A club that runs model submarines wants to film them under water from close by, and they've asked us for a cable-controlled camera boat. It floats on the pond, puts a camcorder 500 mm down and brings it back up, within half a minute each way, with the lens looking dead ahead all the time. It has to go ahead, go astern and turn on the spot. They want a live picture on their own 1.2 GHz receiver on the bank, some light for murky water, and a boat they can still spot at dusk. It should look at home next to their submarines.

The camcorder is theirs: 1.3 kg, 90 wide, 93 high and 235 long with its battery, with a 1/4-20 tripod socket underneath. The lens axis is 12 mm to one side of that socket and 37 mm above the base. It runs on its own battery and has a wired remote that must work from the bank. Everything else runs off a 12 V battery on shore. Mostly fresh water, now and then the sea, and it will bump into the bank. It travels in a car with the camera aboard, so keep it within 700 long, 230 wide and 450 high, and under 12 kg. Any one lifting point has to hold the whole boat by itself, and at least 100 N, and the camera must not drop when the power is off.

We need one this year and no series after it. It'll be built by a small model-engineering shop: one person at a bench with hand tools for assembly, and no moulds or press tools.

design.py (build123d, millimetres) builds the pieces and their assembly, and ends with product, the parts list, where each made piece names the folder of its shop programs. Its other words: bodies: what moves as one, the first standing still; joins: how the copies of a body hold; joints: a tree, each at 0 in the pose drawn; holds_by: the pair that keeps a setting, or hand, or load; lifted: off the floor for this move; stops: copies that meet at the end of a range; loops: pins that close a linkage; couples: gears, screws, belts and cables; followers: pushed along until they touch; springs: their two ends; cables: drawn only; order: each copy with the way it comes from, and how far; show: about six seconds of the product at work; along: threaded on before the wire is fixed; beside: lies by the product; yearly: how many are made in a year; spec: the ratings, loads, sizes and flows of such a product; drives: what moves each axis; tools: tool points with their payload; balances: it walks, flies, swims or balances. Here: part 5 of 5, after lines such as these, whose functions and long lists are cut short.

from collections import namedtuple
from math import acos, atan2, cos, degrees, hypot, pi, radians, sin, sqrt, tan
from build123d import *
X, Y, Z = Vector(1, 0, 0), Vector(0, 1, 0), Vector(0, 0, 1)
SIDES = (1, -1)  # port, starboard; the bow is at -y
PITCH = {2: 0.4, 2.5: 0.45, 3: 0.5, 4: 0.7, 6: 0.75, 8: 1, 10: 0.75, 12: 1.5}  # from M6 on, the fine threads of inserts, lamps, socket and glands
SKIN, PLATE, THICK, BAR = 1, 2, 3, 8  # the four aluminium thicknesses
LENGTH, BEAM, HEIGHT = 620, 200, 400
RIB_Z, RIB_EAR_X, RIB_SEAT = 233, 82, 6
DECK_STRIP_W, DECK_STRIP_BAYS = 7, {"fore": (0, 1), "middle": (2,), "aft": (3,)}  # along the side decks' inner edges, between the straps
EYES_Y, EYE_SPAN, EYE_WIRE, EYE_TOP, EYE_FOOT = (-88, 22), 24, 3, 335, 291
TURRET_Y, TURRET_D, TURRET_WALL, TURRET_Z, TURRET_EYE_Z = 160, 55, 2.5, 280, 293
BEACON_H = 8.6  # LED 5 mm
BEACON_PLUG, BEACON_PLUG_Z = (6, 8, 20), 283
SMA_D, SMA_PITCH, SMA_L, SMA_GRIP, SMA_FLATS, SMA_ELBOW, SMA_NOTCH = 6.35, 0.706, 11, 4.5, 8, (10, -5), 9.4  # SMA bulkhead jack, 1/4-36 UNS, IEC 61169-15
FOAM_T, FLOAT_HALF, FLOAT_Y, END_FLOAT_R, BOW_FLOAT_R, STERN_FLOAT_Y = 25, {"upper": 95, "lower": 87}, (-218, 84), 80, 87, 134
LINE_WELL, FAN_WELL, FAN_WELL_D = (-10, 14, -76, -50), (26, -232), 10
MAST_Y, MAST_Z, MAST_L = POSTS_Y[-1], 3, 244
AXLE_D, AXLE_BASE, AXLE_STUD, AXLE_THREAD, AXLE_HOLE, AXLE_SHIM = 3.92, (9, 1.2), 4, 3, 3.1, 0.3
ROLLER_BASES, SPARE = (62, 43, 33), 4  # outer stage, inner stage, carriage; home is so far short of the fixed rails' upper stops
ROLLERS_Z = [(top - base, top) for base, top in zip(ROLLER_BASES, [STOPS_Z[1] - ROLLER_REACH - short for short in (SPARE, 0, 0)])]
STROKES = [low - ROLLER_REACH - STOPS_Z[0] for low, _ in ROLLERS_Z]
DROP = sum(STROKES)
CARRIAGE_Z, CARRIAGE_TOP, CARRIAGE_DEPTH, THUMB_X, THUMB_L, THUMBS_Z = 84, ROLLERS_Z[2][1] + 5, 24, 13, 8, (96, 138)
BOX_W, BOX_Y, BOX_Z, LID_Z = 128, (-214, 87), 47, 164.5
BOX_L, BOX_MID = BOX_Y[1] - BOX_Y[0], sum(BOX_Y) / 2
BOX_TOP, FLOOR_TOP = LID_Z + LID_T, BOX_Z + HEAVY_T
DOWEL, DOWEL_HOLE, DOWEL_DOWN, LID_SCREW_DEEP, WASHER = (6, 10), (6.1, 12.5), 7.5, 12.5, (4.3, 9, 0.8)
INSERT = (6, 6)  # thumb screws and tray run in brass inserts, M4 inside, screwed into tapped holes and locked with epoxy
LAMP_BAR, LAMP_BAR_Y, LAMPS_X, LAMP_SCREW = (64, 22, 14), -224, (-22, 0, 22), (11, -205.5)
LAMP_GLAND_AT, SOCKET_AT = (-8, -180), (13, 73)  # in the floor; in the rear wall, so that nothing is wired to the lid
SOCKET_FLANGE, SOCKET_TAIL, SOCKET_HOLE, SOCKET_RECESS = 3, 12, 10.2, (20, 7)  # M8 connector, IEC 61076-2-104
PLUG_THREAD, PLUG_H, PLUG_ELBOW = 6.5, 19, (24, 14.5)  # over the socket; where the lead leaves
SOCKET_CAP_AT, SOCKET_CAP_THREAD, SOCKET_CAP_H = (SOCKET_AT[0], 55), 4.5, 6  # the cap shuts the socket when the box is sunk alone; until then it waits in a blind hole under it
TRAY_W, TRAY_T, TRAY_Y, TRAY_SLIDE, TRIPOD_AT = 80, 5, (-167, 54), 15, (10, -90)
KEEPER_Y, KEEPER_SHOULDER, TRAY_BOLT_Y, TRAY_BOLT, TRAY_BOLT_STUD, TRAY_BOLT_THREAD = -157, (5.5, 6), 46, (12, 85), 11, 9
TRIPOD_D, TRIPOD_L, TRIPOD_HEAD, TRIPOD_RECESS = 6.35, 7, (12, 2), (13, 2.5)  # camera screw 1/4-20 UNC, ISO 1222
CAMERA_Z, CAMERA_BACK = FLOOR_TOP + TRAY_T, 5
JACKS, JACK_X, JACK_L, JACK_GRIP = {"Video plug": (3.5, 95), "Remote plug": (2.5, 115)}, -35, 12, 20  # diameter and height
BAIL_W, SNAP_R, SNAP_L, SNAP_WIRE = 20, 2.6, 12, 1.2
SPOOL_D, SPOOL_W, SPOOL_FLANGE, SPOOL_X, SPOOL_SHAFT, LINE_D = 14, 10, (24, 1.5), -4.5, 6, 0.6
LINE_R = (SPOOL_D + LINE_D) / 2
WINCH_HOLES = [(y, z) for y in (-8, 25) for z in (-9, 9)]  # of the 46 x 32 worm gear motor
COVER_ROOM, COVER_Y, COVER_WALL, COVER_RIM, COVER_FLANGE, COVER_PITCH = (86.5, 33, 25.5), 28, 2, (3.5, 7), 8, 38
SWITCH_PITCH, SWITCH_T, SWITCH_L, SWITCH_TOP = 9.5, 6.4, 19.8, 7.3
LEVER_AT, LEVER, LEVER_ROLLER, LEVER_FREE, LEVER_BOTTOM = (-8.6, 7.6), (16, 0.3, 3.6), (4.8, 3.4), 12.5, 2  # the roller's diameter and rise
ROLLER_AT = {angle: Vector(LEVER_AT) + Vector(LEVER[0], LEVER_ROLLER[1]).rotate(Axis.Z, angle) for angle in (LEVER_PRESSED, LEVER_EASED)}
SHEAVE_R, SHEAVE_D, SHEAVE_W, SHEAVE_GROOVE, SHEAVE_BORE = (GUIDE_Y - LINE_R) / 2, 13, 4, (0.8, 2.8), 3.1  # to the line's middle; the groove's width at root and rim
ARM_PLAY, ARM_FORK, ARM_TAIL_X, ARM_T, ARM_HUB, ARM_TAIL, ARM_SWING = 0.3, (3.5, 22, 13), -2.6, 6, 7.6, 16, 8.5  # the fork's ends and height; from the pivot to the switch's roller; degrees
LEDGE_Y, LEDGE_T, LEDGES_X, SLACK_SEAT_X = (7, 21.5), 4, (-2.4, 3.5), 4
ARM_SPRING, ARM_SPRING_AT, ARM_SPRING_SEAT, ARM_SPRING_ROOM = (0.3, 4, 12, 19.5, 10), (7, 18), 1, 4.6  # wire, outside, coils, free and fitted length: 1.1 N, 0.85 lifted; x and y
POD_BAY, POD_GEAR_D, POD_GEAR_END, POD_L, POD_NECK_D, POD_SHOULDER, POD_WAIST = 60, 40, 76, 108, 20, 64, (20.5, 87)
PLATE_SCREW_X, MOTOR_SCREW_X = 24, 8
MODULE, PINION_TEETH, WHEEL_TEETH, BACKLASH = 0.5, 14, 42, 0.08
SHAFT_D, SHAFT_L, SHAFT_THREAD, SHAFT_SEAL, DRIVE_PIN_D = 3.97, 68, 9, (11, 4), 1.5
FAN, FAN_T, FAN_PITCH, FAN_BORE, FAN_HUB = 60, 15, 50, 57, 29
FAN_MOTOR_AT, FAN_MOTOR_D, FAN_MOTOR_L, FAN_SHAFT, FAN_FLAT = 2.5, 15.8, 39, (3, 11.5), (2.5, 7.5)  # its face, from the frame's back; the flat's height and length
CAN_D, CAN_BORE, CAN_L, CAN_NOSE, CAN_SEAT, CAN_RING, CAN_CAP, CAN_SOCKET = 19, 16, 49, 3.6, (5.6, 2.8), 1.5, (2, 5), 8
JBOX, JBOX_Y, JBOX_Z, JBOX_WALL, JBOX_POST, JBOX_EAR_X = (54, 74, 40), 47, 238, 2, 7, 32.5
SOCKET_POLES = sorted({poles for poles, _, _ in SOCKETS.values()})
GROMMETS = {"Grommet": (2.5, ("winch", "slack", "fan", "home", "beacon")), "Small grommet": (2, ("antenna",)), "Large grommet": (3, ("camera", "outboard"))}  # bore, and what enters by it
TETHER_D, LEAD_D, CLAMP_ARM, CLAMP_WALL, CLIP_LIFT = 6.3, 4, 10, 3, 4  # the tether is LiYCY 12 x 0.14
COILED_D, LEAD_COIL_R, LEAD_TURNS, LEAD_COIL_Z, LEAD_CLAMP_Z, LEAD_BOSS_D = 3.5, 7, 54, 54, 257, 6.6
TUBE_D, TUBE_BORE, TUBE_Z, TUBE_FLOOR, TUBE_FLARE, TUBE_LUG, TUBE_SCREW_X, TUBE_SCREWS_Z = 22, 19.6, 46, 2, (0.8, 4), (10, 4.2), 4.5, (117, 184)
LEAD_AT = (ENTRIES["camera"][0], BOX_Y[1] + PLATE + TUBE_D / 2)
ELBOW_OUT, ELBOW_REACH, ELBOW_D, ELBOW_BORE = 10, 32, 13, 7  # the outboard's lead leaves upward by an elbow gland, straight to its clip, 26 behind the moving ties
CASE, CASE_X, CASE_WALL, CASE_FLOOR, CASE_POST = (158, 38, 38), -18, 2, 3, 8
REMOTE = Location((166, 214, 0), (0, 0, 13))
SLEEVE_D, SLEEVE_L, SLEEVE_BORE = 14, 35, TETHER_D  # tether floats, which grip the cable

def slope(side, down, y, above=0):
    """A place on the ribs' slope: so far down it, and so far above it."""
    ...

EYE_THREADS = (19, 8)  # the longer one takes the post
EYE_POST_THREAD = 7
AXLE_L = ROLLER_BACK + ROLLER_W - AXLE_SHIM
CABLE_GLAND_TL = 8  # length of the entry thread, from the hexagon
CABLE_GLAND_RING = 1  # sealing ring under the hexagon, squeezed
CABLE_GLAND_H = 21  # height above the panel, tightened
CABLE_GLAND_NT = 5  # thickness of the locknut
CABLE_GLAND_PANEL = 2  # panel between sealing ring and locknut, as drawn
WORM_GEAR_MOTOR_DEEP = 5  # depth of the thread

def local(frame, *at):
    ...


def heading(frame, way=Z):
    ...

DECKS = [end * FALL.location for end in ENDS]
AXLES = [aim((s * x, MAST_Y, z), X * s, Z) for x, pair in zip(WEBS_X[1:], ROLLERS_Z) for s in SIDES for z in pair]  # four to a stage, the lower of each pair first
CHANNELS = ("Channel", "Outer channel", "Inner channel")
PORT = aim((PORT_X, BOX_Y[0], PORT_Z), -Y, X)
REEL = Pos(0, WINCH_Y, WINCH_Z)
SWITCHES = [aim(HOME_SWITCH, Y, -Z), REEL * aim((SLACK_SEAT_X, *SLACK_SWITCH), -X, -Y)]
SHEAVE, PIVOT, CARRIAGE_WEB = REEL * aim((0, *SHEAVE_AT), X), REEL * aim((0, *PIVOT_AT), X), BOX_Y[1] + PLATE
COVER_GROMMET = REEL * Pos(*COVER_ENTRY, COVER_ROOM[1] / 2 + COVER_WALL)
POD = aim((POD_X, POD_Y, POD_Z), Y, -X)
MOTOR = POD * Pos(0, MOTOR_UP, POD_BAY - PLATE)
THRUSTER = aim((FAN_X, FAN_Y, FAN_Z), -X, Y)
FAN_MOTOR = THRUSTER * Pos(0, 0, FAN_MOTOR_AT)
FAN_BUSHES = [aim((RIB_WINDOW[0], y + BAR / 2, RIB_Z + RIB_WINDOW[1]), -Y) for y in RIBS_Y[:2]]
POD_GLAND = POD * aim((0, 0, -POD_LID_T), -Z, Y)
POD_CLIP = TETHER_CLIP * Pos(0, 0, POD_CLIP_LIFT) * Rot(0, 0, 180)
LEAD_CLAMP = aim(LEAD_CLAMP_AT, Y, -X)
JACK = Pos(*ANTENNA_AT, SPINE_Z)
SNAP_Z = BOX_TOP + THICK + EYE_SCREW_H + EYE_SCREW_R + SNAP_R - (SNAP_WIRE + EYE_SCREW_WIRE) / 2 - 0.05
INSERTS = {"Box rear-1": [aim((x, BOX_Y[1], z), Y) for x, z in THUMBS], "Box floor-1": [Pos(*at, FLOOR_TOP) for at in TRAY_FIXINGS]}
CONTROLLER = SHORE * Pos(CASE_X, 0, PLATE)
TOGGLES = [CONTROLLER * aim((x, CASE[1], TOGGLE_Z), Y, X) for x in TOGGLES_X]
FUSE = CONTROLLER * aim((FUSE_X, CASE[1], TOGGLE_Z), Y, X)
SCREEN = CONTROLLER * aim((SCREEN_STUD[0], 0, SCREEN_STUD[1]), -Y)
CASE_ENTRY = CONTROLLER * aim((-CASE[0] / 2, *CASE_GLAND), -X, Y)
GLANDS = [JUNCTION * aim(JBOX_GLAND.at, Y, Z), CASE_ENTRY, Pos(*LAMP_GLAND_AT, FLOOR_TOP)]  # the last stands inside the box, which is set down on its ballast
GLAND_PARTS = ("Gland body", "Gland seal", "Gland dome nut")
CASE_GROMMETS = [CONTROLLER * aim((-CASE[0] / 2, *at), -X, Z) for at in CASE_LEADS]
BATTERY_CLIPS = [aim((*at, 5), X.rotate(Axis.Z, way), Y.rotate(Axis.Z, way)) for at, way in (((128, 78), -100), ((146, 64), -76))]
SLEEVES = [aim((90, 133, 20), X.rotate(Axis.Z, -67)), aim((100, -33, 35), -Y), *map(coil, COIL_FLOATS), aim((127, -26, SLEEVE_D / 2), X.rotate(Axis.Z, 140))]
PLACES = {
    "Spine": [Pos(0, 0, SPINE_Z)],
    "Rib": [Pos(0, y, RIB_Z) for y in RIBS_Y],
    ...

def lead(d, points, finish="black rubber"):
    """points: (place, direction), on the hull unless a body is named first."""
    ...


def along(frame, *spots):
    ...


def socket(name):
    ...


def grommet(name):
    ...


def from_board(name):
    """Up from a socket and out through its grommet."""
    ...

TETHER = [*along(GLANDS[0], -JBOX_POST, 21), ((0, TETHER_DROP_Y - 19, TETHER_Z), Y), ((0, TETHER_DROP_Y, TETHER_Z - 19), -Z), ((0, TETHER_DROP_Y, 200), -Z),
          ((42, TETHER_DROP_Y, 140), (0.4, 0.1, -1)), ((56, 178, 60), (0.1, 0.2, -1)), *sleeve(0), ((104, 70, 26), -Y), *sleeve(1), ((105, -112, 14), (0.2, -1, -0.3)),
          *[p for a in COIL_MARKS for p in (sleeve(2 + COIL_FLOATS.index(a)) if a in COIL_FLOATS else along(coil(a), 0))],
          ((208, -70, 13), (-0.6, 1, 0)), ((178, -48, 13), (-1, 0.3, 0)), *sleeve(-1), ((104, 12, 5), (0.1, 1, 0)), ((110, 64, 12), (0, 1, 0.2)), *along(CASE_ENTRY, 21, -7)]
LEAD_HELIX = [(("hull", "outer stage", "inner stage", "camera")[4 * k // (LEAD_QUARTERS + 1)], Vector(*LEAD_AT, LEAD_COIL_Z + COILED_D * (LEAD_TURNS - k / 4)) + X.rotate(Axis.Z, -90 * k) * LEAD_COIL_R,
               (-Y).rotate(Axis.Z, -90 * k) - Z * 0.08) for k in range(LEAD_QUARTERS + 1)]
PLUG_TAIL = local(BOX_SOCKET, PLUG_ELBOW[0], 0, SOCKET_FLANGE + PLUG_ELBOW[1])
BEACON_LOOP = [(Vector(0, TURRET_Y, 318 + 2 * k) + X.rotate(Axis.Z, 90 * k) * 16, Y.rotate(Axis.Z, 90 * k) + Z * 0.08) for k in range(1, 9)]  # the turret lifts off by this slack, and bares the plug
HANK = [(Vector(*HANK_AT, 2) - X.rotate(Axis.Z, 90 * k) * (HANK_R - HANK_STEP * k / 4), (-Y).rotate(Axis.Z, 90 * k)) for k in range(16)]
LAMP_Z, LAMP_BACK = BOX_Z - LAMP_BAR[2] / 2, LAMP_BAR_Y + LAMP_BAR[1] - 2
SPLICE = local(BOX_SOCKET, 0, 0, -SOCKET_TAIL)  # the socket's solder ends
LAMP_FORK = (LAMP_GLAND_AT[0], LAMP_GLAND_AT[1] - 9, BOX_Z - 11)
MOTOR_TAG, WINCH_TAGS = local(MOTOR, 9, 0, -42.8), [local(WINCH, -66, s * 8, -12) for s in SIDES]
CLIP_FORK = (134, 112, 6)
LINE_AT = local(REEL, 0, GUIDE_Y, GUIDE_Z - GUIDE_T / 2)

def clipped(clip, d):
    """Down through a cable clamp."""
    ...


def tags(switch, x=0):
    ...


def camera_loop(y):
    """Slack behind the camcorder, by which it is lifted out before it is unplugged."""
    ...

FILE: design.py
# Supply: a 12 V 7 Ah battery on shore (not drawn), by the red and black clips, then the slow 2 A fuse and the master switch, which cuts all drives. 1.6 A in all at full work.
# One pilot lamp shows the battery, the other the master switch. The tether has twelve cores of 0.14 mm2 and a screen, 0.83 ohm out and back.
# 12 V switched, by three spring-centred reversing switches, to the board:
#   outboard motor, 0.9 A, by two doubled cores and its own lead; stalled it takes 3.2 A, and a 1.25 A resettable fuse on the board trips; fan motor, 0.15 A, 0.6 A stalled, by a pair and its own lead;
#   winch motor, 0.3 A, by a pair and the closed contacts of the home switch and the slack-line switch, each with a bypass diode. The worm is its brake.
#   A transistor limiter on the board holds hoisting to 0.38 A, 0.65 N m and 82 N on the box, against the 0.28 A that the box asks in air and the 1.0 N m that the gears bear.
#   After 0.6 s at that limit it cuts the motor off, until the switch is let go. Paying out passes it by its transistor's diode.
# 12 V steady, by a pair: three lamps (60 mA, by the coiled lead), the beacon (10 mA) and the 5 V regulator for the transmitter (100 mA), whose coaxial lead ends in the antenna's jack.
# The camcorder has its own battery, and feeds its Control-L remote: supply and data take the last two cores, ground the screen.
# The coiled lead has five cores: 12 V, ground, video, and the remote's supply and data.
# Cores that run side by side are drawn as one cable
CABLES = [
    lead(TETHER_D, TETHER),
    lead(2.5, [socket("tether"), (local(GLANDS[0], 0, 0, -JBOX_POST), Y)]),  # its cores
    lead(LINE_D, [(local(REEL, 0, LINE_R, 0), Z), *[("slack arm", SHEAVE.position - Y.rotate(Axis.X, -a) * SHEAVE_R, Z.rotate(Axis.X, -a)) for a in (0, 90, 180)],
                  (LINE_AT, -Z), ("camera", (0, BOX_MID, SNAP_Z + SNAP_L + SNAP_R + SNAP_WIRE / 2), -Z)], "white nylon"),  # braided line, 400 N
    lead(COILED_D, [*from_board("camera"), *clipped(LEAD_CLAMP, COILED_D), *LEAD_HELIX, *[("camera", (*LEAD_AT, z), -Z) for z in (TUBE_Z + TUBE_FLOOR, TUBE_Z - 2.5)],
                    ("camera", ((LEAD_AT[0] + PLUG_TAIL.X) / 2, (LEAD_AT[1] + PLUG_TAIL.Y) / 2, TUBE_Z - 15), X), ("camera", PLUG_TAIL, Z)]),
    *[lead(2.5, [("camera", SPLICE, -Y), *camera_loop(y), ("camera", (JACK_X, CAMERA_BACK + JACK_GRIP, z), -Y)]) for y, (_, z) in zip((60, 67), JACKS.values())],
    lead(LEAD_D, [("camera", SPLICE, -Y), ("camera", (0, 62, 70), -X), ("camera", (-38, 58, 68), (-1, -0.5, -0.1)), *[("camera", (-53, y, FLOOR_TOP + LEAD_D), -Y) for y in (30, -140)], ("camera", (-40, -176, 88), (0.7, -0.3, 1)),
                  ("camera", (-21, LAMP_GLAND_AT[1], 98), X), *[("camera", (*LAMP_GLAND_AT, z), -Z) for z in (FLOOR_TOP + CABLE_GLAND_H, BOX_Z)], ("camera", LAMP_FORK, -Y)]),
    *[lead(1.5, [("camera", LAMP_FORK, -Y), ("camera", (x, LAMP_BACK, LAMP_Z), -Y)]) for x in LAMPS_X],  # the fork is potted
    lead(3, [*from_board("fan"), ((14, -10, 259), (0.2, -1, -0.5)), ((16, -30, 246), (0.3, -1, -0.4)), *along(FAN_BUSHES[1], -50, 0, BAR), *along(FAN_BUSHES[0], 0, BAR + 2), *[((*FAN_WELL, z), -Z) for z in (RIB_Z - 4, RIB_Z - FOAM_T - 6)],
             ((33, -246, 184), (0, -0.7, -1)), *along(FAN_MOTOR, -CAN_L - CAN_CAP[0], -FAN_MOTOR_L - 3)]),
    lead(3, [*from_board("winch"), ((-14, -6, 283), (-0.3, -1, 0.7)), ((-20, -20, 287), (-0.4, -1, 0)), *along(COVER_GROMMET, 1.5, -COVER_WALL - 1.5)]),
    lead(1.5, [*along(COVER_GROMMET, -COVER_WALL - 1, -COVER_WALL - 1.5), ((-23, -20, 271.5), Y), (WINCH_TAGS[1], -Z)], "red rubber"),
    lead(1.5, [*along(COVER_GROMMET, -COVER_WALL - 1, -COVER_WALL - 1.5), ((-29, -20, 270), Y), ((-30, -12, 257), -Z), (WINCH_TAGS[0], X)]),
    lead(3, [*from_board("home"), ((23, -1, 271), X), ((32.5, 9, 270), Y), ((32.5, 80, 270), Y), ((27, 91, 268), (-1, 0.5, -0.6)), (local(SWITCHES[0], -SWITCH_L / 2, 1, SWITCH_T / 2), -Z)]),
    lead(3, [*from_board("slack"), (local(SWITCHES[1], -SWITCH_L / 2, 2, SWITCH_T / 2), -Y)]),
    lead(LEAD_D, [*from_board("outboard"), ((20, 134, 262), Y), *clipped(POD_CLIP, LEAD_D), *[(local(POD_GLAND, x, 0, ELBOW_OUT), -Z) for x in (ELBOW_REACH, 6)], *along(POD_GLAND, 3, -8), (MOTOR_TAG, (-0.3, 1, 0.8))]),
    lead(3, [*from_board("beacon"), ((13, 145, 270), Y), *along(PLACES["Beacon plug"][0], 0)]),
    lead(2, [*along(PLACES["Beacon plug"][0], BEACON_PLUG[2]), *BEACON_LOOP, ((0, TURRET_Y, HEIGHT - BEACON_H - 4), Z)]),
    lead(1.5, [socket("transmitter"), (local(PLACES["Transmitter"][0], 0, -6, 6), -X)]),
    lead(2.5, [(local(PLACES["Transmitter"][0], 13, -2, 3), Y), *grommet("antenna"), ((-22.5, 93, 264), -X), ((-30.5, 86, 258), (0, -0.6, -0.8)), (local(JACK, SMA_ELBOW[0], 0, SMA_ELBOW[1]), -heading(JACK, X))]),  # RG316
    # In the controller: clips, fuse, master switch, drive switches, tether
    *[lead(2, [(clip.position, -heading(clip)), (CLIP_FORK, (0.1, 1, 0))]) for clip in BATTERY_CLIPS],
    lead(3, [(CLIP_FORK, (0.1, 1, 0)), ((122, 138, 7), -X), ((106, 118, 16), (0, -1, 0.6)), *along(CASE_GROMMETS[1], 3, -9)]),  # twin lead
    lead(1.5, [*along(CASE_GROMMETS[1], -9, -10), (local(CONTROLLER, -40, 10, 30), X), (local(CONTROLLER, 30, 10, 30), X), (local(FUSE, 4.5, 0, -20), -Z)], "red rubber"),
    lead(1.5, [(local(FUSE, 0, 0, -22), -Y), (tags(TOGGLES[3], 4.7), Y)], "red rubber"),
    *[lead(1.5, [(tags(a, -4.7), -Y), (tags(b, -4.7), Y)], "red rubber") for a, b in zip(TOGGLES[1:], TOGGLES)],
    lead(1.5, [*along(CASE_GROMMETS[1], -9, -10), (local(TOGGLES[0], 0, 6, -24), X), (tags(TOGGLES[0], 4.7), Y)]),
    *[lead(1.5, [(tags(a, 4.7), -Y), (tags(b, 4.7 if b is not TOGGLES[3] else 0), Y)]) for a, b in zip(TOGGLES, TOGGLES[1:])],
    *[lead(1.5, [(tags(switch), -Y), (local(switch, -12, 3, -25), -X), (local(CASE_ENTRY, 0, 0, -7), -X)]) for switch in TOGGLES],  # the three drives' pairs, and the steady one
    lead(1.5, [*along(CASE_GROMMETS[0], -8, -10), (local(CASE_ENTRY, 0, 0, -7), -X)]),  # the remote's three cores
    *[lead(1.5, [(local(lamp, 0, 0, -4), -Z), (local(lamp, 0, -8, -7), -Y), (local(lamp, 3, -16, -4), X), (tag - Y * 6 + Z * 3, X), (tag, Y)], "red rubber") for lamp, tag in zip(PLACES["Pilot lamp"], (tags(TOGGLES[0], -4.7), tags(TOGGLES[3], 4.7)))],  # twin leads
    lead(1.5, [(local(CASE_ENTRY, 0, 0, -7), X), (local(SCREEN, 0, 0, -6), -Y)]),  # the screen

    lead(3, [(local(REMOTE, 0, 62, 6), heading(REMOTE, Y)), (local(REMOTE, -8, 95, 4), (-0.7, 1, 0)), ((72, 245, 2), -Y), ((101, 170, 2), -Y), *HANK, ((114, 104, 22), (0.3, -1, 0.6)), *along(CASE_GROMMETS[0], 3, -8)]),
]


# ======== The product

def named(name, *numbers):
    """Names of a piece's copies: all, or those with these numbers."""
    return [f"{name}-{n}" for n in numbers or range(1, len(PLACES[name]) + 1)]


def every(*names):
    return [copy for name in names for copy in named(name)]


BOARD_SOCKETS = every(*[f"Socket {n}" for n in SOCKET_POLES])
DECK_STRIPS = [f"{which.title()} deck strip" for which in DECK_STRIP_BAYS]


def put(what, way=None, travel=30):
    return [{"put": what, **({"from": list(Vector(way)), "travel": travel} if way is not None else {})}]


def each(name, *numbers, way=Z, travel=30):
    """Puts copies in along their own z, or another of their own axes; those that come the same way go in one step."""
    steps = {}
    for copy in named(name, *numbers):
        steps.setdefault(tuple(round(v, 5) for v in heading(PLACES[name][int(copy.rpartition("-")[2]) - 1], way)), []).append(copy)
    return [step for own, what in steps.items() for step in put(what, own, travel)]


def group(name, *steps):
    return [{"group": name, "steps": sum(steps, [])}]


def moved(what, *path):
    return [{"put": what, "path": [list(Vector(move)) for move in path]}]


def threaded(what):
    return [{"put": [copy], "in_place": "threaded"} for copy in what]


def rollers(*numbers):
    return each("Axle shim", *numbers) + each("Roller axle", *numbers) + each("Axle nut", *numbers, travel=12) + each("Roller", *numbers)


def stage(name, k, spacers):
    """Two channels with their rollers, joined by the upper stops and tie."""
    sides = [group(f"{name} rail {n}", put(named(CHANNELS[k], n)), rollers(4 * k + 2 * n - 5, 4 * k + 2 * n - 4), put(named("Stop sleeve", 4 * k + 2 + n), Z)) for n in (1, 2)]
    return sum(sides, []) + group(f"{name} stage", put(named(f"{name} tie", 2)), *([each("Outer spacer", 3, 4, way=-Z)] if spacers else [put(named("Fairlead"), -Y), each("Fairlead screw")]), put([f"@{name} rail 1", f"@{name} rail 2"], -Y),
                                  each(f"{name} stop screw", 3, 4, travel=40), each("Stop nut", 4 * k + 1, 4 * k + 2))


def gland(n):
    return put([f"{part}-{n}" for part in GLAND_PARTS], heading(GLANDS[n - 1]), 10)


def skid(n):
    return group(f"skid {n}", put(named("Skid", n)), put(named("Leg", *range(4 * n - 3, 4 * n + 1)), Z))


def eyed(cowl, n):
    return group(f"eye {n}", put(named("Lifting eye", n)), put(named("Eye cap", n), -Z), put(named("Eye post", n), -Z)) + group(
        cowl, put(named(cowl)), put(named("Eye band", n), Z, 60), put([f"@eye {n}"], Z), put(named("Doubler", n), -Z, 10), each("Eye nut", 2 * n - 1, 2 * n, travel=10))


def switch(n):
    return put([f"Limit switch-{n}", f"Switch lever-{n}"], heading(SWITCHES[n - 1])) + each("Switch screw", 2 * n - 1, 2 * n)


# Threads in metal that have no lock nut get medium thread locker; those in or near acrylic get none, as it would craze it. Glands in tapped walls get PTFE tape.
# The screws and studs under the box's floor are bedded in neutral silicone. The cross dowels get a dab of it, which keeps them in line while the lid is off.
# The lid's screws are drawn up to 0.3 N m, until the lid meets its flange. Seals go over threads, flats and cross holes on a thin sleeve. The outboard motor's plate gets thermal paste.
ORDER = sum([
    put(named("Spine")), put(named("Rib"), -Z), each("Spine screw"), put(every("Front upright", "Middle upright"), -Z), each("Upright screw"),
    each("Lead grommet", travel=15), each("Antenna jack", way=-Z), each("Antenna nut"),
    # Rails
    *[group(f"fixed rail {n}", put(named("Rear upright", n)), each("Channel", n, way=Y), each("Channel screw", 2 * n - 1, 2 * n), put(named("Stop sleeve", 2 + n), Z)) for n in (1, 2)],
    put(named("Fixed spacer", 3, 4), -Z), put(["@fixed rail 1", "@fixed rail 2"], -Z), each("Fixed stop screw", 3, 4, travel=40),
    stage("Outer", 1, True), stage("Inner", 2, False), put(["@Outer stage"], -Z, 240), put(["@Inner stage"], -Z, 240),
    group("carriage", put(named("Carriage")), rollers(9, 10, 11, 12), put(named("Lead tube"), Y), put(named("Home cam"), Y), each("Carriage screw"), each("Cam washer"), each("Carriage nut"), each("Lead tie")),
    put(["@carriage"], -Z, 240),
    put(named("Stop sleeve", 1, 2, 5, 6, 9, 10), -Z),
    put(named("Inner tie", 1), Y), each("Inner stop screw", 1, 2, travel=40), each("Stop nut", 7, 8),
    each("Outer spacer", 1, 2), put(named("Outer tie", 1), Y), each("Outer stop screw", 1, 2, travel=40), each("Stop nut", 3, 4),
    each("Fixed spacer", 1, 2), put(named("Fixed tie"), Y), each("Fixed stop screw", 1, 2, travel=40), each("Stop nut", 1, 2),
    # Winch
    group("arm", put(named("Slack arm")), put(named("Sheave"), -Z), each("Sheave pin", way=-Z)),
    group("cheek", put(named("Reel cheek")), each("Reel bush"), switch(2), each("Arm spring"), put(["@arm"], Z), each("Pivot pin", way=-Z)), group("cover", put(named("Winch cover")), each("Grommet", 8, travel=8)),
    group("winch", put(named("Reel frame")), each("Winch seal", way=-Z), put(every("Winch gearbox", "Winch motor", "Winch motor tags", "Winch shaft"), -X), each("Winch motor screw"),
          put(named("Winch gasket"), -X), put(["@cover"], -X), each("Cover screw"), each("Spool"), each("Spool screw"), put(["@cheek"], X), each("Cheek screw")),
    put(["@winch"], Z, 60), each("Reel screw"),
    # Junction box
    group("board", put(named("Board")), put(BOARD_SOCKETS, Z)), group("junction", put(named("Junction box")), each("Lead clamp", travel=8), each("Lead clamp screw", travel=12), switch(1)),
    put(["@junction"], Z), each("Junction box screw"), put(["@board"], Z, 40), each("Board screw", travel=40), put(named("Transmitter"), Z),
    each("Grommet", *range(1, 6), travel=8), each("Small grommet", travel=8), each("Large grommet", travel=8), gland(1), each("Gland locknut", 1, way=-Z, travel=8), put(named("Gasket"), Z), put(named("Junction lid"), Z), each("Junction lid screw"),
    each("Clip spacer"), each("Tether clip"), each("Pod clip spacer"), each("Pod lead clip"), each("Tether clip screw"),
    # Outboard
    group("motor", put(named("Motor plate")), put(every("Outboard motor", "Outboard motor shaft"), -Y), each("Outboard motor screw"), each("Pinion")),
    group("axle", put(named("Propeller shaft")), each("Gear wheel", way=-Z), each("Drive pin", 1), each("Inner thrust washer", travel=70)),
    group("pod lid", put(named("Pod lid")), each("Pod seal"), each("Pod gland")),
    group("outboard", put(named("Pod")), each("Inner bush", travel=90), each("Outer bush"), put(["@axle"], -Y, 140), each("Shaft seal"), each("Outer thrust washer"), each("Drive pin", 2),
          each("Propeller"), each("Propeller nut"), put(["@motor"], -Y, 80), each("Motor plate screw", travel=70), put(["@pod lid"], -Y), each("Pod lid screw"), put(named("Band clamp"), Y, 120),
          each("Shroud", travel=80), each("Shroud screw")),
    put(named("Strut"), -Z), each("Strut screw"), put(named("Turret bracket"), Z), each("Turret bracket screw", travel=50), put(named("Turret nut"), Z), each("Beacon plug"),
    put(named("Stem", 1), -Y), put(named("Stem", 2), Y), each("Stem screw", travel=15),
    put(named("Fan bracket"), -Y), each("Fan bracket screw"),
    # Decks
    put(named("End deck"), Z), each("Stern deck screw"), each("Stern deck nut", travel=15), put(named("Cone"), heading(DECKS[0])), each("Cone screw"),
    put(named("Side deck", 1), heading(slope(1, 0, 0))), put(named("Side deck", 2), heading(slope(-1, 0, 0))), each("Strap"), each("Spring clip", 2), each("Strap screw"),
    *[each(name) for name in DECK_STRIPS],
    group("rim", put(named("Bow rim")), put(named("Fish plate", 1, 3), Z), put(named("Side rim"), Z), put(named("Fish plate", 2, 4), Z), put(named("Stern rim"), Z), each("Rim rivet"), each("Bow rivet")),
    put(["@rim"], -Z, 220), each("Rim screw"), each("Rim end screw"),
    # Floats and lower frame
    group("main float", put(named("Upper float")), each("Fore float"), each("Side float", 1, 2, 3, 4)), group("aft float", put(named("Stern float", 1)), each("Side float", 5, 6)),
    put(["@main float", "@aft float"], -Z, 220), put(["Lower float-1", "Stern float-2"], -Z, 220), put(named("Float spacer"), -Z, 60), put(named("Float strap"), -Z), each("Float screw", travel=70), put(named("Pad"), -Z),
    group("thruster", put(named("Fan can")), each("Fan seal", way=-Z, travel=60), put(every("Fan motor", "Fan motor shaft"), X, 65), each("Fan cap", way=-Z), each("Fan frame"), each("Fan rotor")),
    put(["@outboard"], -Z), each("Clamp screw"), each("Clamp nut"), put(["@thruster"], -X, 60), each("Fan screw"), each("Fan nut"),
    put(named("Bottom rail"), -Z), each("Bottom rail screw"), each("Lock eye"), each("Stern eye"), skid(1), skid(2), put(["@skid 1"], X), put(["@skid 2"], -X), each("Leg screw"),
    # Camera box
    group("camera", put(named("Camcorder")), put(named("Camera tray"), -Z), each("Tripod screw"), *[each(name) for name in JACKS]),
    group("lid", put(named("Box lid")), each("Lid ramp")),
    group("box", put(named("Box floor")), each("Box rear", way=-Z), each("Box socket"), each("Box socket nut"), each("Socket cap"), each("Box side"), each("Box front"), each("Box flange"), each("Cross dowel", way=X, travel=15), each("Insert"), each("Port ring"), each("Window"), gland(3),
          put(named("Lamp bar"), -Z), each("Lamp bar screw"), each("Lamp"), put(named("Ballast"), -Z), each("Ballast washer"), each("Ballast screw"), each("Trim stud"), *[put([copy], -Z) for copy in named("Trim plate")], each("Trim nut"),
          each("Tray keeper", travel=110), moved(["@camera"], Y * TRAY_SLIDE, Z * 120), each("Tray bolt", travel=115),
          each("Lid seal"), put(["@lid"], Z), each("Lid washer"), each("Lid screw"), each("Bail"), each("Bail screw"), each("Bail eye"), threaded(named("Line snap"))),
    put(["@box"], -Z, 220), each("Thumb screw", travel=12), moved(named("Box plug"), Y * 45, Z * -100), put(named("Guard"), -Y), each("Guard screw"),
    # Cowling
    group("end arch", put(named("Fore end plate")), each("Edging"), each("Arch")), put(["@end arch", "Aft end plate-1"], Z, 50),
    eyed("Middle cowl", 1), eyed("Aft cowl", 2), *[put([cowl], Z, 60) for cowl in ("Fore cowl-1", "@Middle cowl", "@Aft cowl")], each("Spring clip", 1), each("Flange plate"), each("Cowl screw"), each("Eye band screw"), put(named("Seam band"), Z, 60), each("Band screw"),
    group("dome", put(named("Dome")), each("Beacon", way=-Z, travel=60)), group("turret", put(named("Turret")), each("Collar"), put(["@dome"], Z), each("Collar screw")), put(["@turret"], Z), each("Turret eye"), each("Antenna"),
    *[group(f"pin {n}", put(named("Lock pin", n)), each("Detent", n)) for n in (1, 2)], put(["@pin 1", "@pin 2"], -Y, 80), threaded(every("Pin ring", "Chain")),
    *[put([copy], way, 40) for copy, way in zip(named("Tether float"), (X, X, *[Z] * len(SLEEVES)))],
    group("controller lid", put(named("Controller lid")), each("Pilot lamp", way=-Z, travel=12)),
    group("ladder", put(named("Ladder rail", 1)), put(named("Rung"), Z), put(named("Ladder rail", 2), -Z), each("Rung rivet"), each("Grip"), each("Grip screw")),
    group("controller", put(named("Controller case")), put(["@ladder"], -Z), each("Ladder screw"), each("Ladder nut", travel=45), gland(2), each("Gland locknut", 2, way=-Z, travel=8), each("Grommet", 6, 7, travel=8), each("Cable tie", travel=8),
          *[moved([copy], heading(at) * -17.5, Z * 40) for copy, at in zip(every("Drive switch", "Master switch"), TOGGLES)], each("Switch nut"), each("Fuse holder"),
          moved(named("Fuse nut"), heading(FUSE) * -20, Z * 40), each("Screen screw"), moved(named("Screen nut"), heading(SCREEN) * -5, Z * 20), put(["@controller lid"], Z), each("Controller lid screw")),
    put(["@controller"], Z, 60), put(every("Red clip", "Black clip"), Z), put(named("Bag"), Z), each("Remote", way=Y, travel=160),
], [])


def made(name, material, finish):
    return {name: {"folder": name.lower().replace(" ", "_"), "material": material, "finish": finish}}


def standard(size, *names):
    """Stainless fasteners."""
    return {name: {"bought": size, "material": "stainless steel 304", "finish": "stainless steel"} for name in names}


def listing(threads):
    return [{"male": male, "d": d, "pitch": pitch, "from": list(a), "to": list(b)} for male, d, pitch, a, b in threads]


def unit(name, what, material, finish, grams, *threads):
    return {name: {"bought": what, "material": material, "finish": finish, "grams": grams, **({"threads": listing(threads)} if threads else {})}}


def stud(d, length, pitch=None):
    return True, d, pitch or PITCH[d], (0, 0, 0), (0, 0, -length)


SHEET, SECTION, TURNED, STAINLESS, ACETAL = "aluminium 5052-H32", "aluminium 6063-T6", "aluminium 6061-T6", "stainless steel 316", "acetal (POM)"
CAN_MOTOR, WORM_MOTOR, SPUR_MOTOR = "small brushed DC motor 385, 12 V, 9500 rpm", "worm gear motor 12 V 30 rpm, 0.5 N m, 46 x 32, shaft 6 mm", "brushed spur gear motor 12 V 600 rpm, 0.01 N m, 16 across, shaft 3 mm"
MICROSWITCH = "subminiature microswitch with lever, roller, 20 x 10, sealed IP67, 3 A, 0.5 N, with leads"
GLAND = "cable gland M12 x 1.5, cable 3.5 to 7 mm, nylon, IP68"
PIECES = {name: entry for part in [
    *[made(name, SHEET, "aluminium") for name in (
        "Spine", "Rib", "Side deck", "Strap", "End deck", "Bow rim", "Stern rim", "Side rim", "Fish plate", "Fore end plate", "Aft end plate", "Arch", "Doubler", "Bottom rail", "Leg", "Guard",
        "Float strap", "Fixed tie", "Outer tie", "Inner tie", "Carriage", "Camera tray", "Motor plate", "Band clamp", "Fan bracket", "Junction lid", "Ladder rail", "Rung",
        "Flange plate", *DECK_STRIPS)],
    *[made(name, SHEET, "polished aluminium") for name in ("Fore cowl", "Middle cowl", "Aft cowl", "Seam band", "Eye band")],
    *[made(name, SECTION, "aluminium") for name in ("Front upright", "Middle upright", "Rear upright", "Skid", *CHANNELS, "Strut", "Turret", "Lamp bar", "Float spacer")],
    *[made(name, TURNED, "polished aluminium") for name in ("Cone", "Collar", "Eye post")], *[made(name, TURNED, "aluminium") for name in ("Spool", "Pod", "Fan can", "Tray bolt")],
    *[made(name, "acrylic", "white plastic") for name in ("Box floor", "Box side", "Box front", "Box rear", "Box flange", "Box lid", "Port ring", "Lid ramp")],
    made("Window", "acrylic", "clear"), made("Dome", "acrylic", "black plastic"),
    *[made(name, STAINLESS, "stainless steel") for name in ("Ballast", "Bail", "Propeller shaft", "Roller axle", "Trim plate")],
    *[made(name, ACETAL, "white plastic") for name in ("Roller", "Gear wheel", "Sheave")], made("Pod lid", ACETAL, "black plastic"), made("Arm spring", "stainless steel 304", "stainless steel"),
    *[made(name, "PA12", "grey plastic") for name in ("Stem", "Turret bracket", "Reel cheek", "Propeller", "Shroud", "Slack arm", "Home cam", "Lead tube", "Fairlead")],
    *[made(name, "PA12", "grey paint") for name in ("Reel frame", "Junction box", "Winch cover")],
    *[made(name, "PA12", "black plastic") for name in ("Fan frame", "Fan rotor", "Fan cap")],
    *[made(name, "ASA", "#cfc9b8 plastic") for name in ("Controller case", "Controller lid")],
    *[made(name, "foam", "white") for name in ("Upper float", "Lower float", "Stern float", "Fore float", "Side float")], *[made(name, "rubber EPDM", "black rubber") for name in ("Edging", "Gasket")], made("Winch gasket", "foam", "black rubber"),
    made("Lifting eye", "phosphor bronze", "bronze"), made("Lock pin", "brass C360", "antique brass"), made("Grip", "walnut", "#8b7a6e wood"), made("Board", "FR4", "green"),
    {name: {"bought": size, "material": "aluminium", "finish": "aluminium"} for name, size in (("Rim rivet", "RIVET 3x3"), ("Rung rivet", "RIVET 3x4"), ("Bow rivet", "RIVET 3x2"))},
    standard("ISO7380 M3x5", "Cowl screw", "Leg screw"), standard("ISO7380 M3x6", "Screen screw", "Junction box screw", "Eye band screw"),
    standard("ISO7380 M3x8", "Rim screw", "Guard screw", "Channel screw", "Motor plate screw", "Turret bracket screw", "Shroud screw"),
    standard("ISO7380 M3x10", "Strap screw", "Stem screw", "Stern deck screw", "Band screw", "Strut screw", "Reel screw", "Pod lid screw", "Fan bracket screw"),
    standard("ISO7380 M3x12", "Cone screw"), standard("ISO7380 M3x16", "Clamp screw"), standard("ISO7380 M3x20", "Tether clip screw"), standard("ISO4762 M3x20", "Lamp bar screw", "Ballast screw"),
    standard("ISO7380 M3x25", "Inner stop screw"), standard("ISO7380 M3x30", "Outer stop screw"), standard("ISO7380 M3x35", "Fixed stop screw"),
    standard("ISO7380 M4x12", "Bottom rail screw"), standard("ISO7380 M4x20", "Lid screw", "Bail screw"), standard("ISO7380 M4x25", "Fan screw"),
    standard("ISO4762 M4x16", "Upright screw"), standard("ISO4762 M4x60", "Float screw"), standard("ISO4762 M2.5x5", "Outboard motor screw"),
    standard("ISO10642 M3x8", "Spine screw", "Winch motor screw", "Ladder screw"), standard("ISO10642 M3x12", "Carriage screw"), standard("ISO4026 M3x4", "Spool screw"), standard("ISO4026 M3x3", "Collar screw"),
    standard("ISO7089 M4", "Lid washer"), standard("ISO7089 M3", "Ballast washer"), standard("ROD M3x25", "Trim stud"), standard("ISO2338 3x10", "Sheave pin"), standard("ISO2338 3x24", "Pivot pin"),
    unit("Insert", "screw-in threaded insert M4, outside M6 x 0.75, 6 long, brass", "brass", "brass", 0.8, stud(*INSERT), (False, 4, PITCH[4], (0, 0, 0), (0, 0, -INSERT[1]))),
    unit("Cross dowel", "cross dowel M4, 6 x 10, slotted, brass", "brass", "brass", 1.8, (False, 4, PITCH[4], (0, 0, DOWEL[0] / 2), (0, 0, -DOWEL[0] / 2))),
    unit("Axle shim", "shim washer 3.2 x 9 x 0.3, stainless", "stainless steel 301", "stainless steel", 0.13), unit("Cam washer", "large washer M3, 3.2 x 9 x 0.8, stainless, ISO 7093", "stainless steel 304", "stainless steel", 0.35),
    standard("TAPPING 2.2x6.5", "Board screw", "Fairlead screw"), standard("TAPPING 2.2x9.5", "Cheek screw"), standard("TAPPING 2.2x13", "Switch screw", "Cover screw"),
    standard("TAPPING 2.9x9.5", "Rim end screw", "Junction lid screw", "Controller lid screw", "Lead clamp screw"), standard("TAPPING 2.9x16", "Grip screw"),
    standard("ISO4032 M3", "Ladder nut", "Screen nut", "Stern deck nut", "Stop nut", "Turret nut"), standard("ISO4035 M3", "Axle nut"),
    standard("ISO10511 M3", "Clamp nut", "Eye nut", "Trim nut", "Carriage nut"), standard("ISO10511 M4", "Propeller nut", "Fan nut"),
    unit("Drive pin", "slotted spring pin 1.5 x 10, stainless, ISO 8752", "stainless steel 301", "stainless steel", 0.1),
    {"Pod seal": {"bought": "ORING 54x2", "material": "rubber NBR"}, "Fan seal": {"bought": "ORING 3x1.5", "material": "rubber NBR"}, "Pad": {"bought": "FOOT 12x6"}, "Beacon": {"bought": "LED 5", "finish": "yellow plastic"}},
    unit("Lid seal", "O-ring 230 x 3, NBR", "rubber NBR", "black rubber", 6.5),
    unit("Shaft seal", "rotary shaft seal 4 x 11 x 4, NBR", "rubber NBR", "black rubber", 0.5),
    unit("Winch seal", "rotary shaft seal 6 x 12 x 2, NBR", "rubber NBR", "black rubber", 0.3),
    unit("Eye cap", "rubber washer 3 x 14 x 3", "rubber", "black rubber", 0.5),
    unit("Detent", "press-in ball plunger 4 x 5, stainless, 2.5 to 6 N", "stainless steel 304", "stainless steel", 0.3),
    unit("Line snap", "fishing snap link 18 mm, stainless, 400 N", "stainless steel 301", "stainless steel", 0.4),
    unit("Tray keeper", "slotted shoulder screw M4, shoulder 5.5 x 6, stainless, DIN 923", "stainless steel 304", "stainless steel", 2.6, stud(4, 5)),
    unit("Thumb screw", "knurled thumb screw M4 x 8, with collar, stainless", "stainless steel 304", "stainless steel", 8.3, stud(4, THUMB_L)),
    unit("Tripod screw", "slotted camera screw 1/4-20 UNC x 7, low head, stainless", "stainless steel 304", "stainless steel", 3, stud(TRIPOD_D, TRIPOD_L, 1.27)),
    *[unit(name, f"eye screw M3 x {length}, stainless", "stainless steel 304", "stainless steel", 1.8, stud(3, length)) for name, length in (("Turret eye", 10), ("Bail eye", 6), ("Lock eye", 3), ("Stern eye", 3))],
    *[unit(name, f"round spacer M3 x {length}, bore 3.2, outside 6, aluminium", "aluminium", "aluminium", round(0.055 * length, 1))
      for name, length in (("Stop sleeve", 16), ("Fixed spacer", 10), ("Outer spacer", 5), ("Clip spacer", 4), ("Pod clip spacer", 6))],
    unit("Inner thrust washer", "PTFE washer 4.2 x 10 x 0.8", "PTFE", "white plastic", 0.1), unit("Outer thrust washer", "PTFE washer 4.2 x 15 x 0.8", "PTFE", "white plastic", 0.3),
    unit("Inner bush", "flanged sintered bush 4 x 7 x 8, flange 11 x 2", "sintered bronze", "bronze", 2.3), unit("Outer bush", "sintered bronze bush 4 x 8 x 8", "sintered bronze", "bronze", 2),
    unit("Reel bush", "flanged sintered bush 6 x 10 x 6, flange 14 x 2", "sintered bronze", "bronze", 3),
    unit("Outboard motor", CAN_MOTOR, "steel", "zinc steel", 75, *[(False, 2.5, 0.45, (s * MOTOR_SCREW_X, 0, 0), (s * MOTOR_SCREW_X, 0, -3)) for s in SIDES]), unit("Outboard motor shaft", CAN_MOTOR, "steel", "steel", 0.5),
    unit("Pinion", "motor pinion, module 0.5, 14 teeth, bore 2.3", "brass", "brass", 1.7),
    unit("Winch gearbox", WORM_MOTOR, "zinc alloy", "zinc alloy", 95, *[(False, 3, PITCH[3], (-y, z, 0), (-y, z, -WORM_GEAR_MOTOR_DEEP)) for y, z in WINCH_HOLES]),
    unit("Winch motor", WORM_MOTOR, "nickel steel", "nickel", 52), unit("Winch motor tags", WORM_MOTOR, "brass", "brass", 0.22), unit("Winch shaft", WORM_MOTOR, "steel", "steel", 8.6),
    unit("Fan motor", SPUR_MOTOR, "steel", "zinc steel", 26), unit("Fan motor shaft", SPUR_MOTOR, "stainless steel 304", "stainless steel", 0.8),
    unit("Limit switch", MICROSWITCH, "PBT", "black plastic", 2), unit("Switch lever", MICROSWITCH, "stainless steel 301", "stainless steel", 0.25),
    unit("Camcorder", "8 mm cassette camcorder with its battery", "ABS", "dark grey plastic", 1300, (False, TRIPOD_D, 1.27, (0, 0, 0), (0, 0, 6.5))),
    unit("Lamp", "waterproof LED lamp M8 x 1, 12 V 0.25 W, white", "brass", "chrome", 6, stud(8, LAMP_BAR[1] - 2)),
    unit("Antenna", "whip antenna 1.2 GHz with an SMA plug", "brass", "black rubber", 5, (False, SMA_D, SMA_PITCH, (0, 0, 0), (0, 0, -SMA_GRIP))),
    unit("Antenna jack", "SMA bulkhead jack, angled, sealed, crimped on its coaxial lead", "brass", "brass", 4, (True, SMA_D, SMA_PITCH, (0, 0, 0), (0, 0, SMA_L))),
    unit("Antenna nut", "panel nut 1/4-36 UNS", "brass", "brass", 0.4, (False, SMA_D, SMA_PITCH, (0, 0, 0), (0, 0, 2))),
    unit("Box socket", "panel socket M8, 5 poles, 3 A, IP68, with its sealing ring, thread M10 x 0.75", "brass", "nickel", 6, stud(10, SOCKET_TAIL), (False, 8, PITCH[8], (0, 0, SOCKET_FLANGE), (0, 0, SOCKET_FLANGE - 7.5))),
    unit("Box socket nut", "panel nut M10 x 0.75", "brass", "nickel", 1.1, (False, 10, PITCH[10], (0, 0, 0), (0, 0, 2))),
    unit("Box plug", "cable plug M8, 5 poles, 3 A, IP68, angled", "PA6", "black plastic", 6, stud(8, PLUG_THREAD)),
    unit("Socket cap", "knurled sealing cap M8 x 1 for a panel socket, IP68", "PA6", "black plastic", 1, stud(8, SOCKET_CAP_THREAD)),
    *[unit(name, f"jack plug {d} mm, 3 poles", "PVC", "black plastic", 2) for name, (d, _) in JACKS.items()],
    unit("Beacon plug", "inline plug and socket JST SM, 2 poles, 3 A", "PA6", "black plastic", 1),
    unit("Pilot lamp", "LED 5 mm with its resistor, 12 V, red", "epoxy", "red plastic", 0.3),
    unit("Transmitter", "video transmitter module 1.2 GHz, 5 V 0.5 W", "steel", "tin", 6),
    *[unit(f"Socket {n}", f"JST XH socket with its plug, {n} poles, 3 A", "PA6", "white plastic", round(0.2 * n, 1)) for n in SOCKET_POLES],
    unit("Gland body", GLAND, "PA6", "light grey", 2, (True, 12, PITCH[12], (0, 0, CABLE_GLAND_RING), (0, 0, CABLE_GLAND_RING - CABLE_GLAND_TL))),
    unit("Gland seal", GLAND, "rubber", "black", 0.6), unit("Gland dome nut", GLAND, "PA6", "light grey", 1.3),
    unit("Gland locknut", GLAND, "PA6", "light grey", 1, (False, 12, PITCH[12], (0, 0, -CABLE_GLAND_PANEL), (0, 0, -CABLE_GLAND_PANEL - CABLE_GLAND_NT))),
    unit("Pod gland", "swivel elbow cable gland M12 x 1.5, 90 degrees, cable 3.5 to 7 mm, nylon, IP68, with its seals", "PA6", "light grey", 7, stud(12, CABLE_GLAND_TL - CABLE_GLAND_RING)),
    *[unit(name, f"sealing rubber grommet IP67 for a 6 mm hole in a 2 mm panel, bore {bore}, cable {bore + 0.5:g} to {bore + 1:g}", "rubber EPDM", "black rubber", 0.2) for name, (bore, _) in GROMMETS.items()],
    unit("Lead grommet", "rubber sleeve grommet 9 x 8, bore 3.4", "rubber", "black rubber", 0.5),
    *[unit(name, f"cable clamp for a {d} mm cable and an M3 screw, nylon", "PA6", "black plastic", 1) for name, d in (("Tether clip", TETHER_D), ("Lead clamp", COILED_D), ("Pod lead clip", LEAD_D))],
    *[unit(name, "cable tie 2.5 wide, nylon, cut short", "PA6", "white plastic", 0.1) for name in ("Cable tie", "Lead tie")],
    unit("Spring clip", "spring tool clip 8 mm, stainless", "stainless steel 301", "stainless steel", 1),
    unit("Pin ring", "split ring 19 x 2, bronze", "phosphor bronze", "copper", 1.5), unit("Chain", "link chain 9 x 5 with a jump ring, brass, 95 long", "brass", "antique brass", 3),
    unit("Tether float", f"net float 14 x 35, bore {SLEEVE_BORE}, foam", "PVC", "white plastic", 0.8),
    unit("Drive switch", "toggle switch M6, (on)-off-(on), DPDT, 5 A 12 V", "PBT", "nickel", 6, (True, 6, 0.75, (0, 0, 5), (0, 0, -CASE_WALL))),
    unit("Master switch", "toggle switch M6, on-off, DPST, 5 A 12 V", "PBT", "nickel", 6, (True, 6, 0.75, (0, 0, 5), (0, 0, -CASE_WALL))),
    unit("Switch nut", "panel nut M6 x 0.75", "brass", "nickel", 0.5, (False, 6, 0.75, (0, 0, 0), (0, 0, 2))),
    unit("Fuse holder", "panel fuse holder M12 with a slow 2 A fuse, 5 x 20", "PBT", "black plastic", 6, stud(12, 9, 1)),
    unit("Fuse nut", "panel nut M12 x 1", "PA6", "black plastic", 0.3, (False, 12, 1, (0, 0, 0), (0, 0, 2))),
    *[unit(f"{colour} clip", f"crocodile clip, insulated 50 mm, 10 A, {colour.lower()}", "PVC", f"{colour.lower()} plastic", 5) for colour in ("Red", "Black")],
    unit("Remote", "wired camcorder remote control, Control-L", "ABS", "#4a5468 plastic", 70), unit("Bag", "zip bag 90 x 155", "LDPE", "clear", 3),
] for name, entry in part.items()}

PIECES["Propeller shaft"]["threads"] = listing([(True, 4, PITCH[4], (0, 0, SHAFT_L), (0, 0, SHAFT_L - SHAFT_THREAD))])
PIECES["Roller axle"]["threads"] = listing([(True, 3, PITCH[3], (0, 0, -AXLE_STUD), (0, 0, AXLE_THREAD - AXLE_STUD))])
PIECES["Tray bolt"]["threads"] = listing([(True, 4, PITCH[4], (0, 0, -TRAY_BOLT_STUD), (0, 0, TRAY_BOLT_THREAD - TRAY_BOLT_STUD))])
PIECES["Lifting eye"]["threads"] = listing([(True, 3, PITCH[3], (0, y, 0), (0, y, length)) for y, length in zip((0, EYE_SPAN), EYE_THREADS)])
PIECES["Eye post"]["threads"] = listing([(False, 3, PITCH[3], (0, 0, 0), (0, 0, EYE_POST_THREAD))])
CARRIERS = ("outer stage", "inner stage", "camera")  # each has four rollers
RUNNING_GEAR = [[copy for name in ("Axle shim", "Roller axle", "Axle nut") for copy in named(name, *range(4 * k + 1, 4 * k + 5))] for k in range(3)]
WINCH_TURN = degrees(DROP / LINE_R)
GEAR_RATIO = WHEEL_TEETH / PINION_TEETH
BOX_PANELS = [("Box floor-1", wall) for wall in every("Box side", "Box front", "Box rear")] + [("Box flange-1", wall) for wall in every("Box side", "Box front", "Box rear")] + [
    (side, end) for side in named("Box side") for end in every("Box front", "Box rear")]

product = {
    "name": "Almimedes 2 camera boat",
    "yearly": 1,
    "pieces": PIECES,
    "bodies": {
        "hull": named("Spine"),
        "outer stage": [*named("Outer channel"), *RUNNING_GEAR[0], *named("Stop sleeve", 5, 6, 7, 8), *named("Stop nut", 3, 4, 5, 6), *every("Outer spacer", "Outer tie", "Outer stop screw")],
        "inner stage": [*named("Inner channel"), *RUNNING_GEAR[1], *named("Stop sleeve", 9, 10, 11, 12), *named("Stop nut", 7, 8, 9, 10), *every("Inner tie", "Inner stop screw", "Fairlead", "Fairlead screw")],
        "camera": [*[copy for part in GLAND_PARTS for copy in named(part, 3)], *RUNNING_GEAR[2], *every(
            "Carriage", "Thumb screw", "Box floor", "Box side", "Box front", "Box rear", "Box flange", "Lid seal", "Box lid", "Lid screw", "Bail", "Bail screw", "Bail eye", "Line snap", "Lid ramp", "Lid washer", "Insert",
            "Box socket", "Box socket nut", "Box plug", "Socket cap", "Port ring", "Window", "Lamp bar", "Lamp", "Lamp bar screw", "Ballast", "Ballast screw", "Trim stud", "Trim plate", "Trim nut",
            "Cross dowel", "Ballast washer", "Home cam", "Cam washer", "Carriage screw", "Carriage nut", "Lead tube", "Lead tie", "Camera tray", "Tray keeper", "Tray bolt", "Camcorder", "Tripod screw", *JACKS)],
        **{copy.lower().replace("-", " "): [copy] for copy in named("Roller")},
        "spool": every("Winch shaft", "Spool", "Spool screw"),
        "propeller": every("Propeller shaft", "Gear wheel", "Drive pin", "Inner thrust washer", "Outer thrust washer", "Propeller", "Propeller nut"),
        "outboard rotor": every("Outboard motor shaft", "Pinion"),
        "fan": every("Fan motor shaft", "Fan rotor"),
        "home lever": named("Switch lever", 1),
        "slack lever": named("Switch lever", 2),
        "slack arm": every("Slack arm", "Sheave pin"),
        "sheave": named("Sheave"),
    },
    "joins": [
        *[[leg, f"Skid-{k // 4 + 1}", "weld"] for k, leg in enumerate(named("Leg"))],  # TIG
        *[[a, b, "glue"] for a, b in (*BOX_PANELS, ("Port ring-1", "Box front-1"), ("Window-1", "Port ring-1"), *[(ramp, "Box lid-1") for ramp in named("Lid ramp")])],  # solvent cement
        *[[a, b, "glue"] for a, b in (("Edging-1", "Fore end plate-1"), ("Arch-1", "Edging-1"), ("Collar-1", "Turret-1"), ("Dome-1", "Collar-1"), ("Beacon-1", "Dome-1"), ("Transmitter-1", "Junction box-1"), *zip(named("Lead grommet"), named("Rib")),
                                      ("Reel bush-1", "Reel cheek-1"), ("Winch seal-1", "Reel frame-1"), ("Beacon plug-1", "Turret bracket-1"), *zip(named("Eye cap"), named("Eye post")),
                                      *[(copy, "Fan can-1") for copy in every("Fan motor", "Fan cap", "Fan frame")], ("Fan rotor-1", "Fan motor shaft-1"),
                                      *zip(named("Insert"), [panel for panel, places in INSERTS.items() for _ in places]), *[(rod, "Box floor-1") for rod in named("Trim stud")],
                                      *[(lamp, "Controller lid-1") for lamp in named("Pilot lamp")],
                                      *[(strip, f"Side deck-{k % 2 + 1}") for k, strip in enumerate(every(*DECK_STRIPS))])],  # epoxy, and contact cement on the rubber
        *[[foam, "Stern float-1" if foam in named("Side float", 5, 6) else "Upper float-1", "glue"] for foam in every("Fore float", "Side float")],
        *[[dowel, "Box flange-1", "glue"] for dowel in named("Cross dowel")],  # silicone, which carries no load
        *[[pad, f"Float strap-{k // 2 + 1}", "glue"] for k, pad in enumerate(named("Pad"))],
        *[[a, b, "press"] for a, b in (*[(copy, "Pod-1") for copy in every("Inner bush", "Outer bush", "Shaft seal")],
                                       ("Pinion-1", "Outboard motor shaft-1"), *[(pin, "Propeller shaft-1") for pin in named("Drive pin")], *zip(named("Detent"), named("Lock pin")),
                                       ("Sheave pin-1", "Slack arm-1"), ("Pivot pin-1", "Reel cheek-1"),
                                       *[(plug, "Camcorder-1") for plug in every(*JACKS)])],
        *[[a, b, "clamp"] for a, b in (("Band clamp-1", "Pod-1"), *zip(named("Spring clip"), named("Lock pin")))],
        *[[a, b, "linked"] for a, b in (*zip(named("Pin ring"), named("Lock pin")), *zip(named("Chain"), named("Pin ring")), ("Line snap-1", "Bail eye-1"))],
        *[[copy, "Board-1", "solder"] for copy in BOARD_SOCKETS],
        ["Remote-1", "Bag-1", "rests"],
    ],
    "joints": [
        {"name": "propeller", "type": "hinge", "on": "hull", "moves": "propeller", "at": list(local(POD, 0, 0, POD_GEAR_END)), "axis": [0, 1, 0]},
        {"name": "outboard rotor", "type": "hinge", "on": "hull", "moves": "outboard rotor", "at": list(MOTOR.position), "axis": [0, 1, 0]},
        {"name": "thruster", "type": "hinge", "on": "hull", "moves": "fan", "at": list(local(THRUSTER, 0, 0, FAN_T / 2)), "axis": [1, 0, 0]},
        # The box sinks below the skids only when the craft swims
        {"name": "winch", "type": "hinge", "on": "hull", "moves": "spool", "at": list(REEL.position), "axis": [1, 0, 0], "range": [0, WINCH_TURN], "lifted": True},
        {"name": "camera drop", "type": "cord", "on": "hull", "moves": "camera", "at": list(LINE_AT), "axis": [0, 0, -1], "range": [0, DROP], "lifted": True},
        # Three slides guide the box: the outer stage in the fixed rails, the inner stage in the outer one (the loop), and the carriage in the inner one
        {"name": "outer slide", "type": "slide", "on": "hull", "moves": "outer stage", "at": [0, MAST_Y, ROLLERS_Z[0][0]], "axis": [0, 0, -1], "range": [-SPARE, STROKES[0]], "lifted": True},
        {"name": "carriage slide", "type": "slide", "on": "camera", "moves": "inner stage", "at": [0, MAST_Y, ROLLERS_Z[2][0]], "axis": [0, 0, -1], "range": [-STROKES[2], 0], "lifted": True},
        *[{"name": f"roller {k + 1}", "type": "hinge", "on": CARRIERS[k // 4], "moves": f"roller {k + 1}", "at": list(local(axle, 0, 0, AXLE_L / 2)), "axis": [1, 0, 0]} for k, axle in enumerate(AXLES)],
        *[{"name": name, "type": "hinge", "on": "hull", "moves": name, "at": list(at.position), "axis": list(heading(at)), "range": [LEVER_BOTTOM - angle, LEVER_FREE - angle]}
          for name, at, angle in zip(("home lever", "slack lever"), PLACES["Switch lever"], ROLLER_AT)],
        {"name": "slack arm", "type": "hinge", "on": "hull", "moves": "slack arm", "at": list(local(PIVOT, 0, 0, SLACK_SEAT_X)), "axis": [-1, 0, 0], "range": [0, ARM_SWING], "holds_by": "load"},  # the taut line holds it down
        {"name": "sheave", "type": "hinge", "on": "slack arm", "moves": "sheave", "at": list(SHEAVE.position), "axis": [1, 0, 0]},
    ],
    "stops": [*[{"joint": name, "at": at, "between": [f"Roller-{roller}", f"Stop sleeve-{sleeve}"]}
                for name, at, roller, sleeve in (("outer slide", -SPARE, 2, 3), ("outer slide", STROKES[0], 1, 1), ("carriage slide", 0, 10, 11), ("carriage slide", -STROKES[2], 9, 9))],
              *[{"joint": "slack arm", "at": at, "between": ["Slack arm-1", stop]} for at, stop in ((0, "Reel frame-1"), (ARM_SWING, "Reel cheek-1"))]],
    "springs": [{"copy": "Arm spring-1", "from": ["hull", list(PLACES["Arm spring"][0].position)], "to": ["slack arm", list(local(PLACES["Arm spring"][0], 0, 0, ARM_SPRING[4]))]}],
    "loops": [{"between": ["outer stage", "roller 5"], "type": "slot", "at": list(local(AXLES[4], 0, 0, AXLE_L / 2)), "axis": [1, 0, 0], "along": [0, 0, 1]}],
    "followers": [  # the stages sink by their weight, and the outer one lands first
        {"joint": "outer slide", "between": ["Stop sleeve-7", "Roller-6"], "toward": 1},  # it hangs on the inner stage's upper roller
        {"joint": "carriage slide", "between": ["Roller-5", "Stop sleeve-5"], "toward": 1},  # the inner stage rides down on the carriage until it lands in the outer one
        {"joint": "home lever", "between": ["Switch lever-1", "Home cam-1"], "toward": 1},
        {"joint": "slack lever", "between": ["Switch lever-2", "Slack arm-1"], "toward": 1},
    ],
    "couples": [
        {"follows": "outboard rotor", "drive": "propeller", "ratio": -GEAR_RATIO, "between": ["Pinion-1", "Gear wheel-1"]},
        {"follows": "camera drop", "drive": "winch", "ratio": radians(LINE_R), "drum": "Spool-1"},
    ],
    "drives": [
        {"joint": "propeller", "by": every("Outboard motor", "Outboard motor shaft"), "rated": 0.022, "peak": 0.13, "speed": 16000},
        {"joint": "thruster", "by": every("Fan motor", "Fan motor shaft"), "rated": 0.01, "peak": 0.04, "speed": 3600},
        {"joint": "winch", "by": every("Winch gearbox", "Winch shaft"), "rated": 0.5, "peak": 0.65, "speed": 180, "brake": True},  # the peak is what the board's current limit lets it give, the speed that with the box in water
    ],
    "tools": [{"on": "Camcorder-1", "at": list(PORT.position), "payload_kg": 0}],
    "balances": True,  # it swims
    "cables": CABLES,
    "beside": every("Controller case", "Red clip", "Black clip", "Bag"),
    "order": ORDER,
    "show": [
        {"move": {"propeller": 1080}, "seconds": 1, "steady": True},
        {"move": {"thruster": 720}, "seconds": 1, "steady": True},
        {"move": {"winch": WINCH_TURN}, "seconds": 2},
        {"light": True, "move": {"propeller": 2160, "thruster": 0}, "seconds": 1, "steady": True},
        {"move": {"winch": 0}, "seconds": 2},
    ],
    "spec": {"grams": 10000,
             "volts": 12, "mates": [["Camcorder-1", "1/4-20"]],
             "loads": [{"on": eye, "newtons": 100, "way": [0, 0, 1]} for eye in named("Lifting eye")]},  # either eye bears the whole craft
}
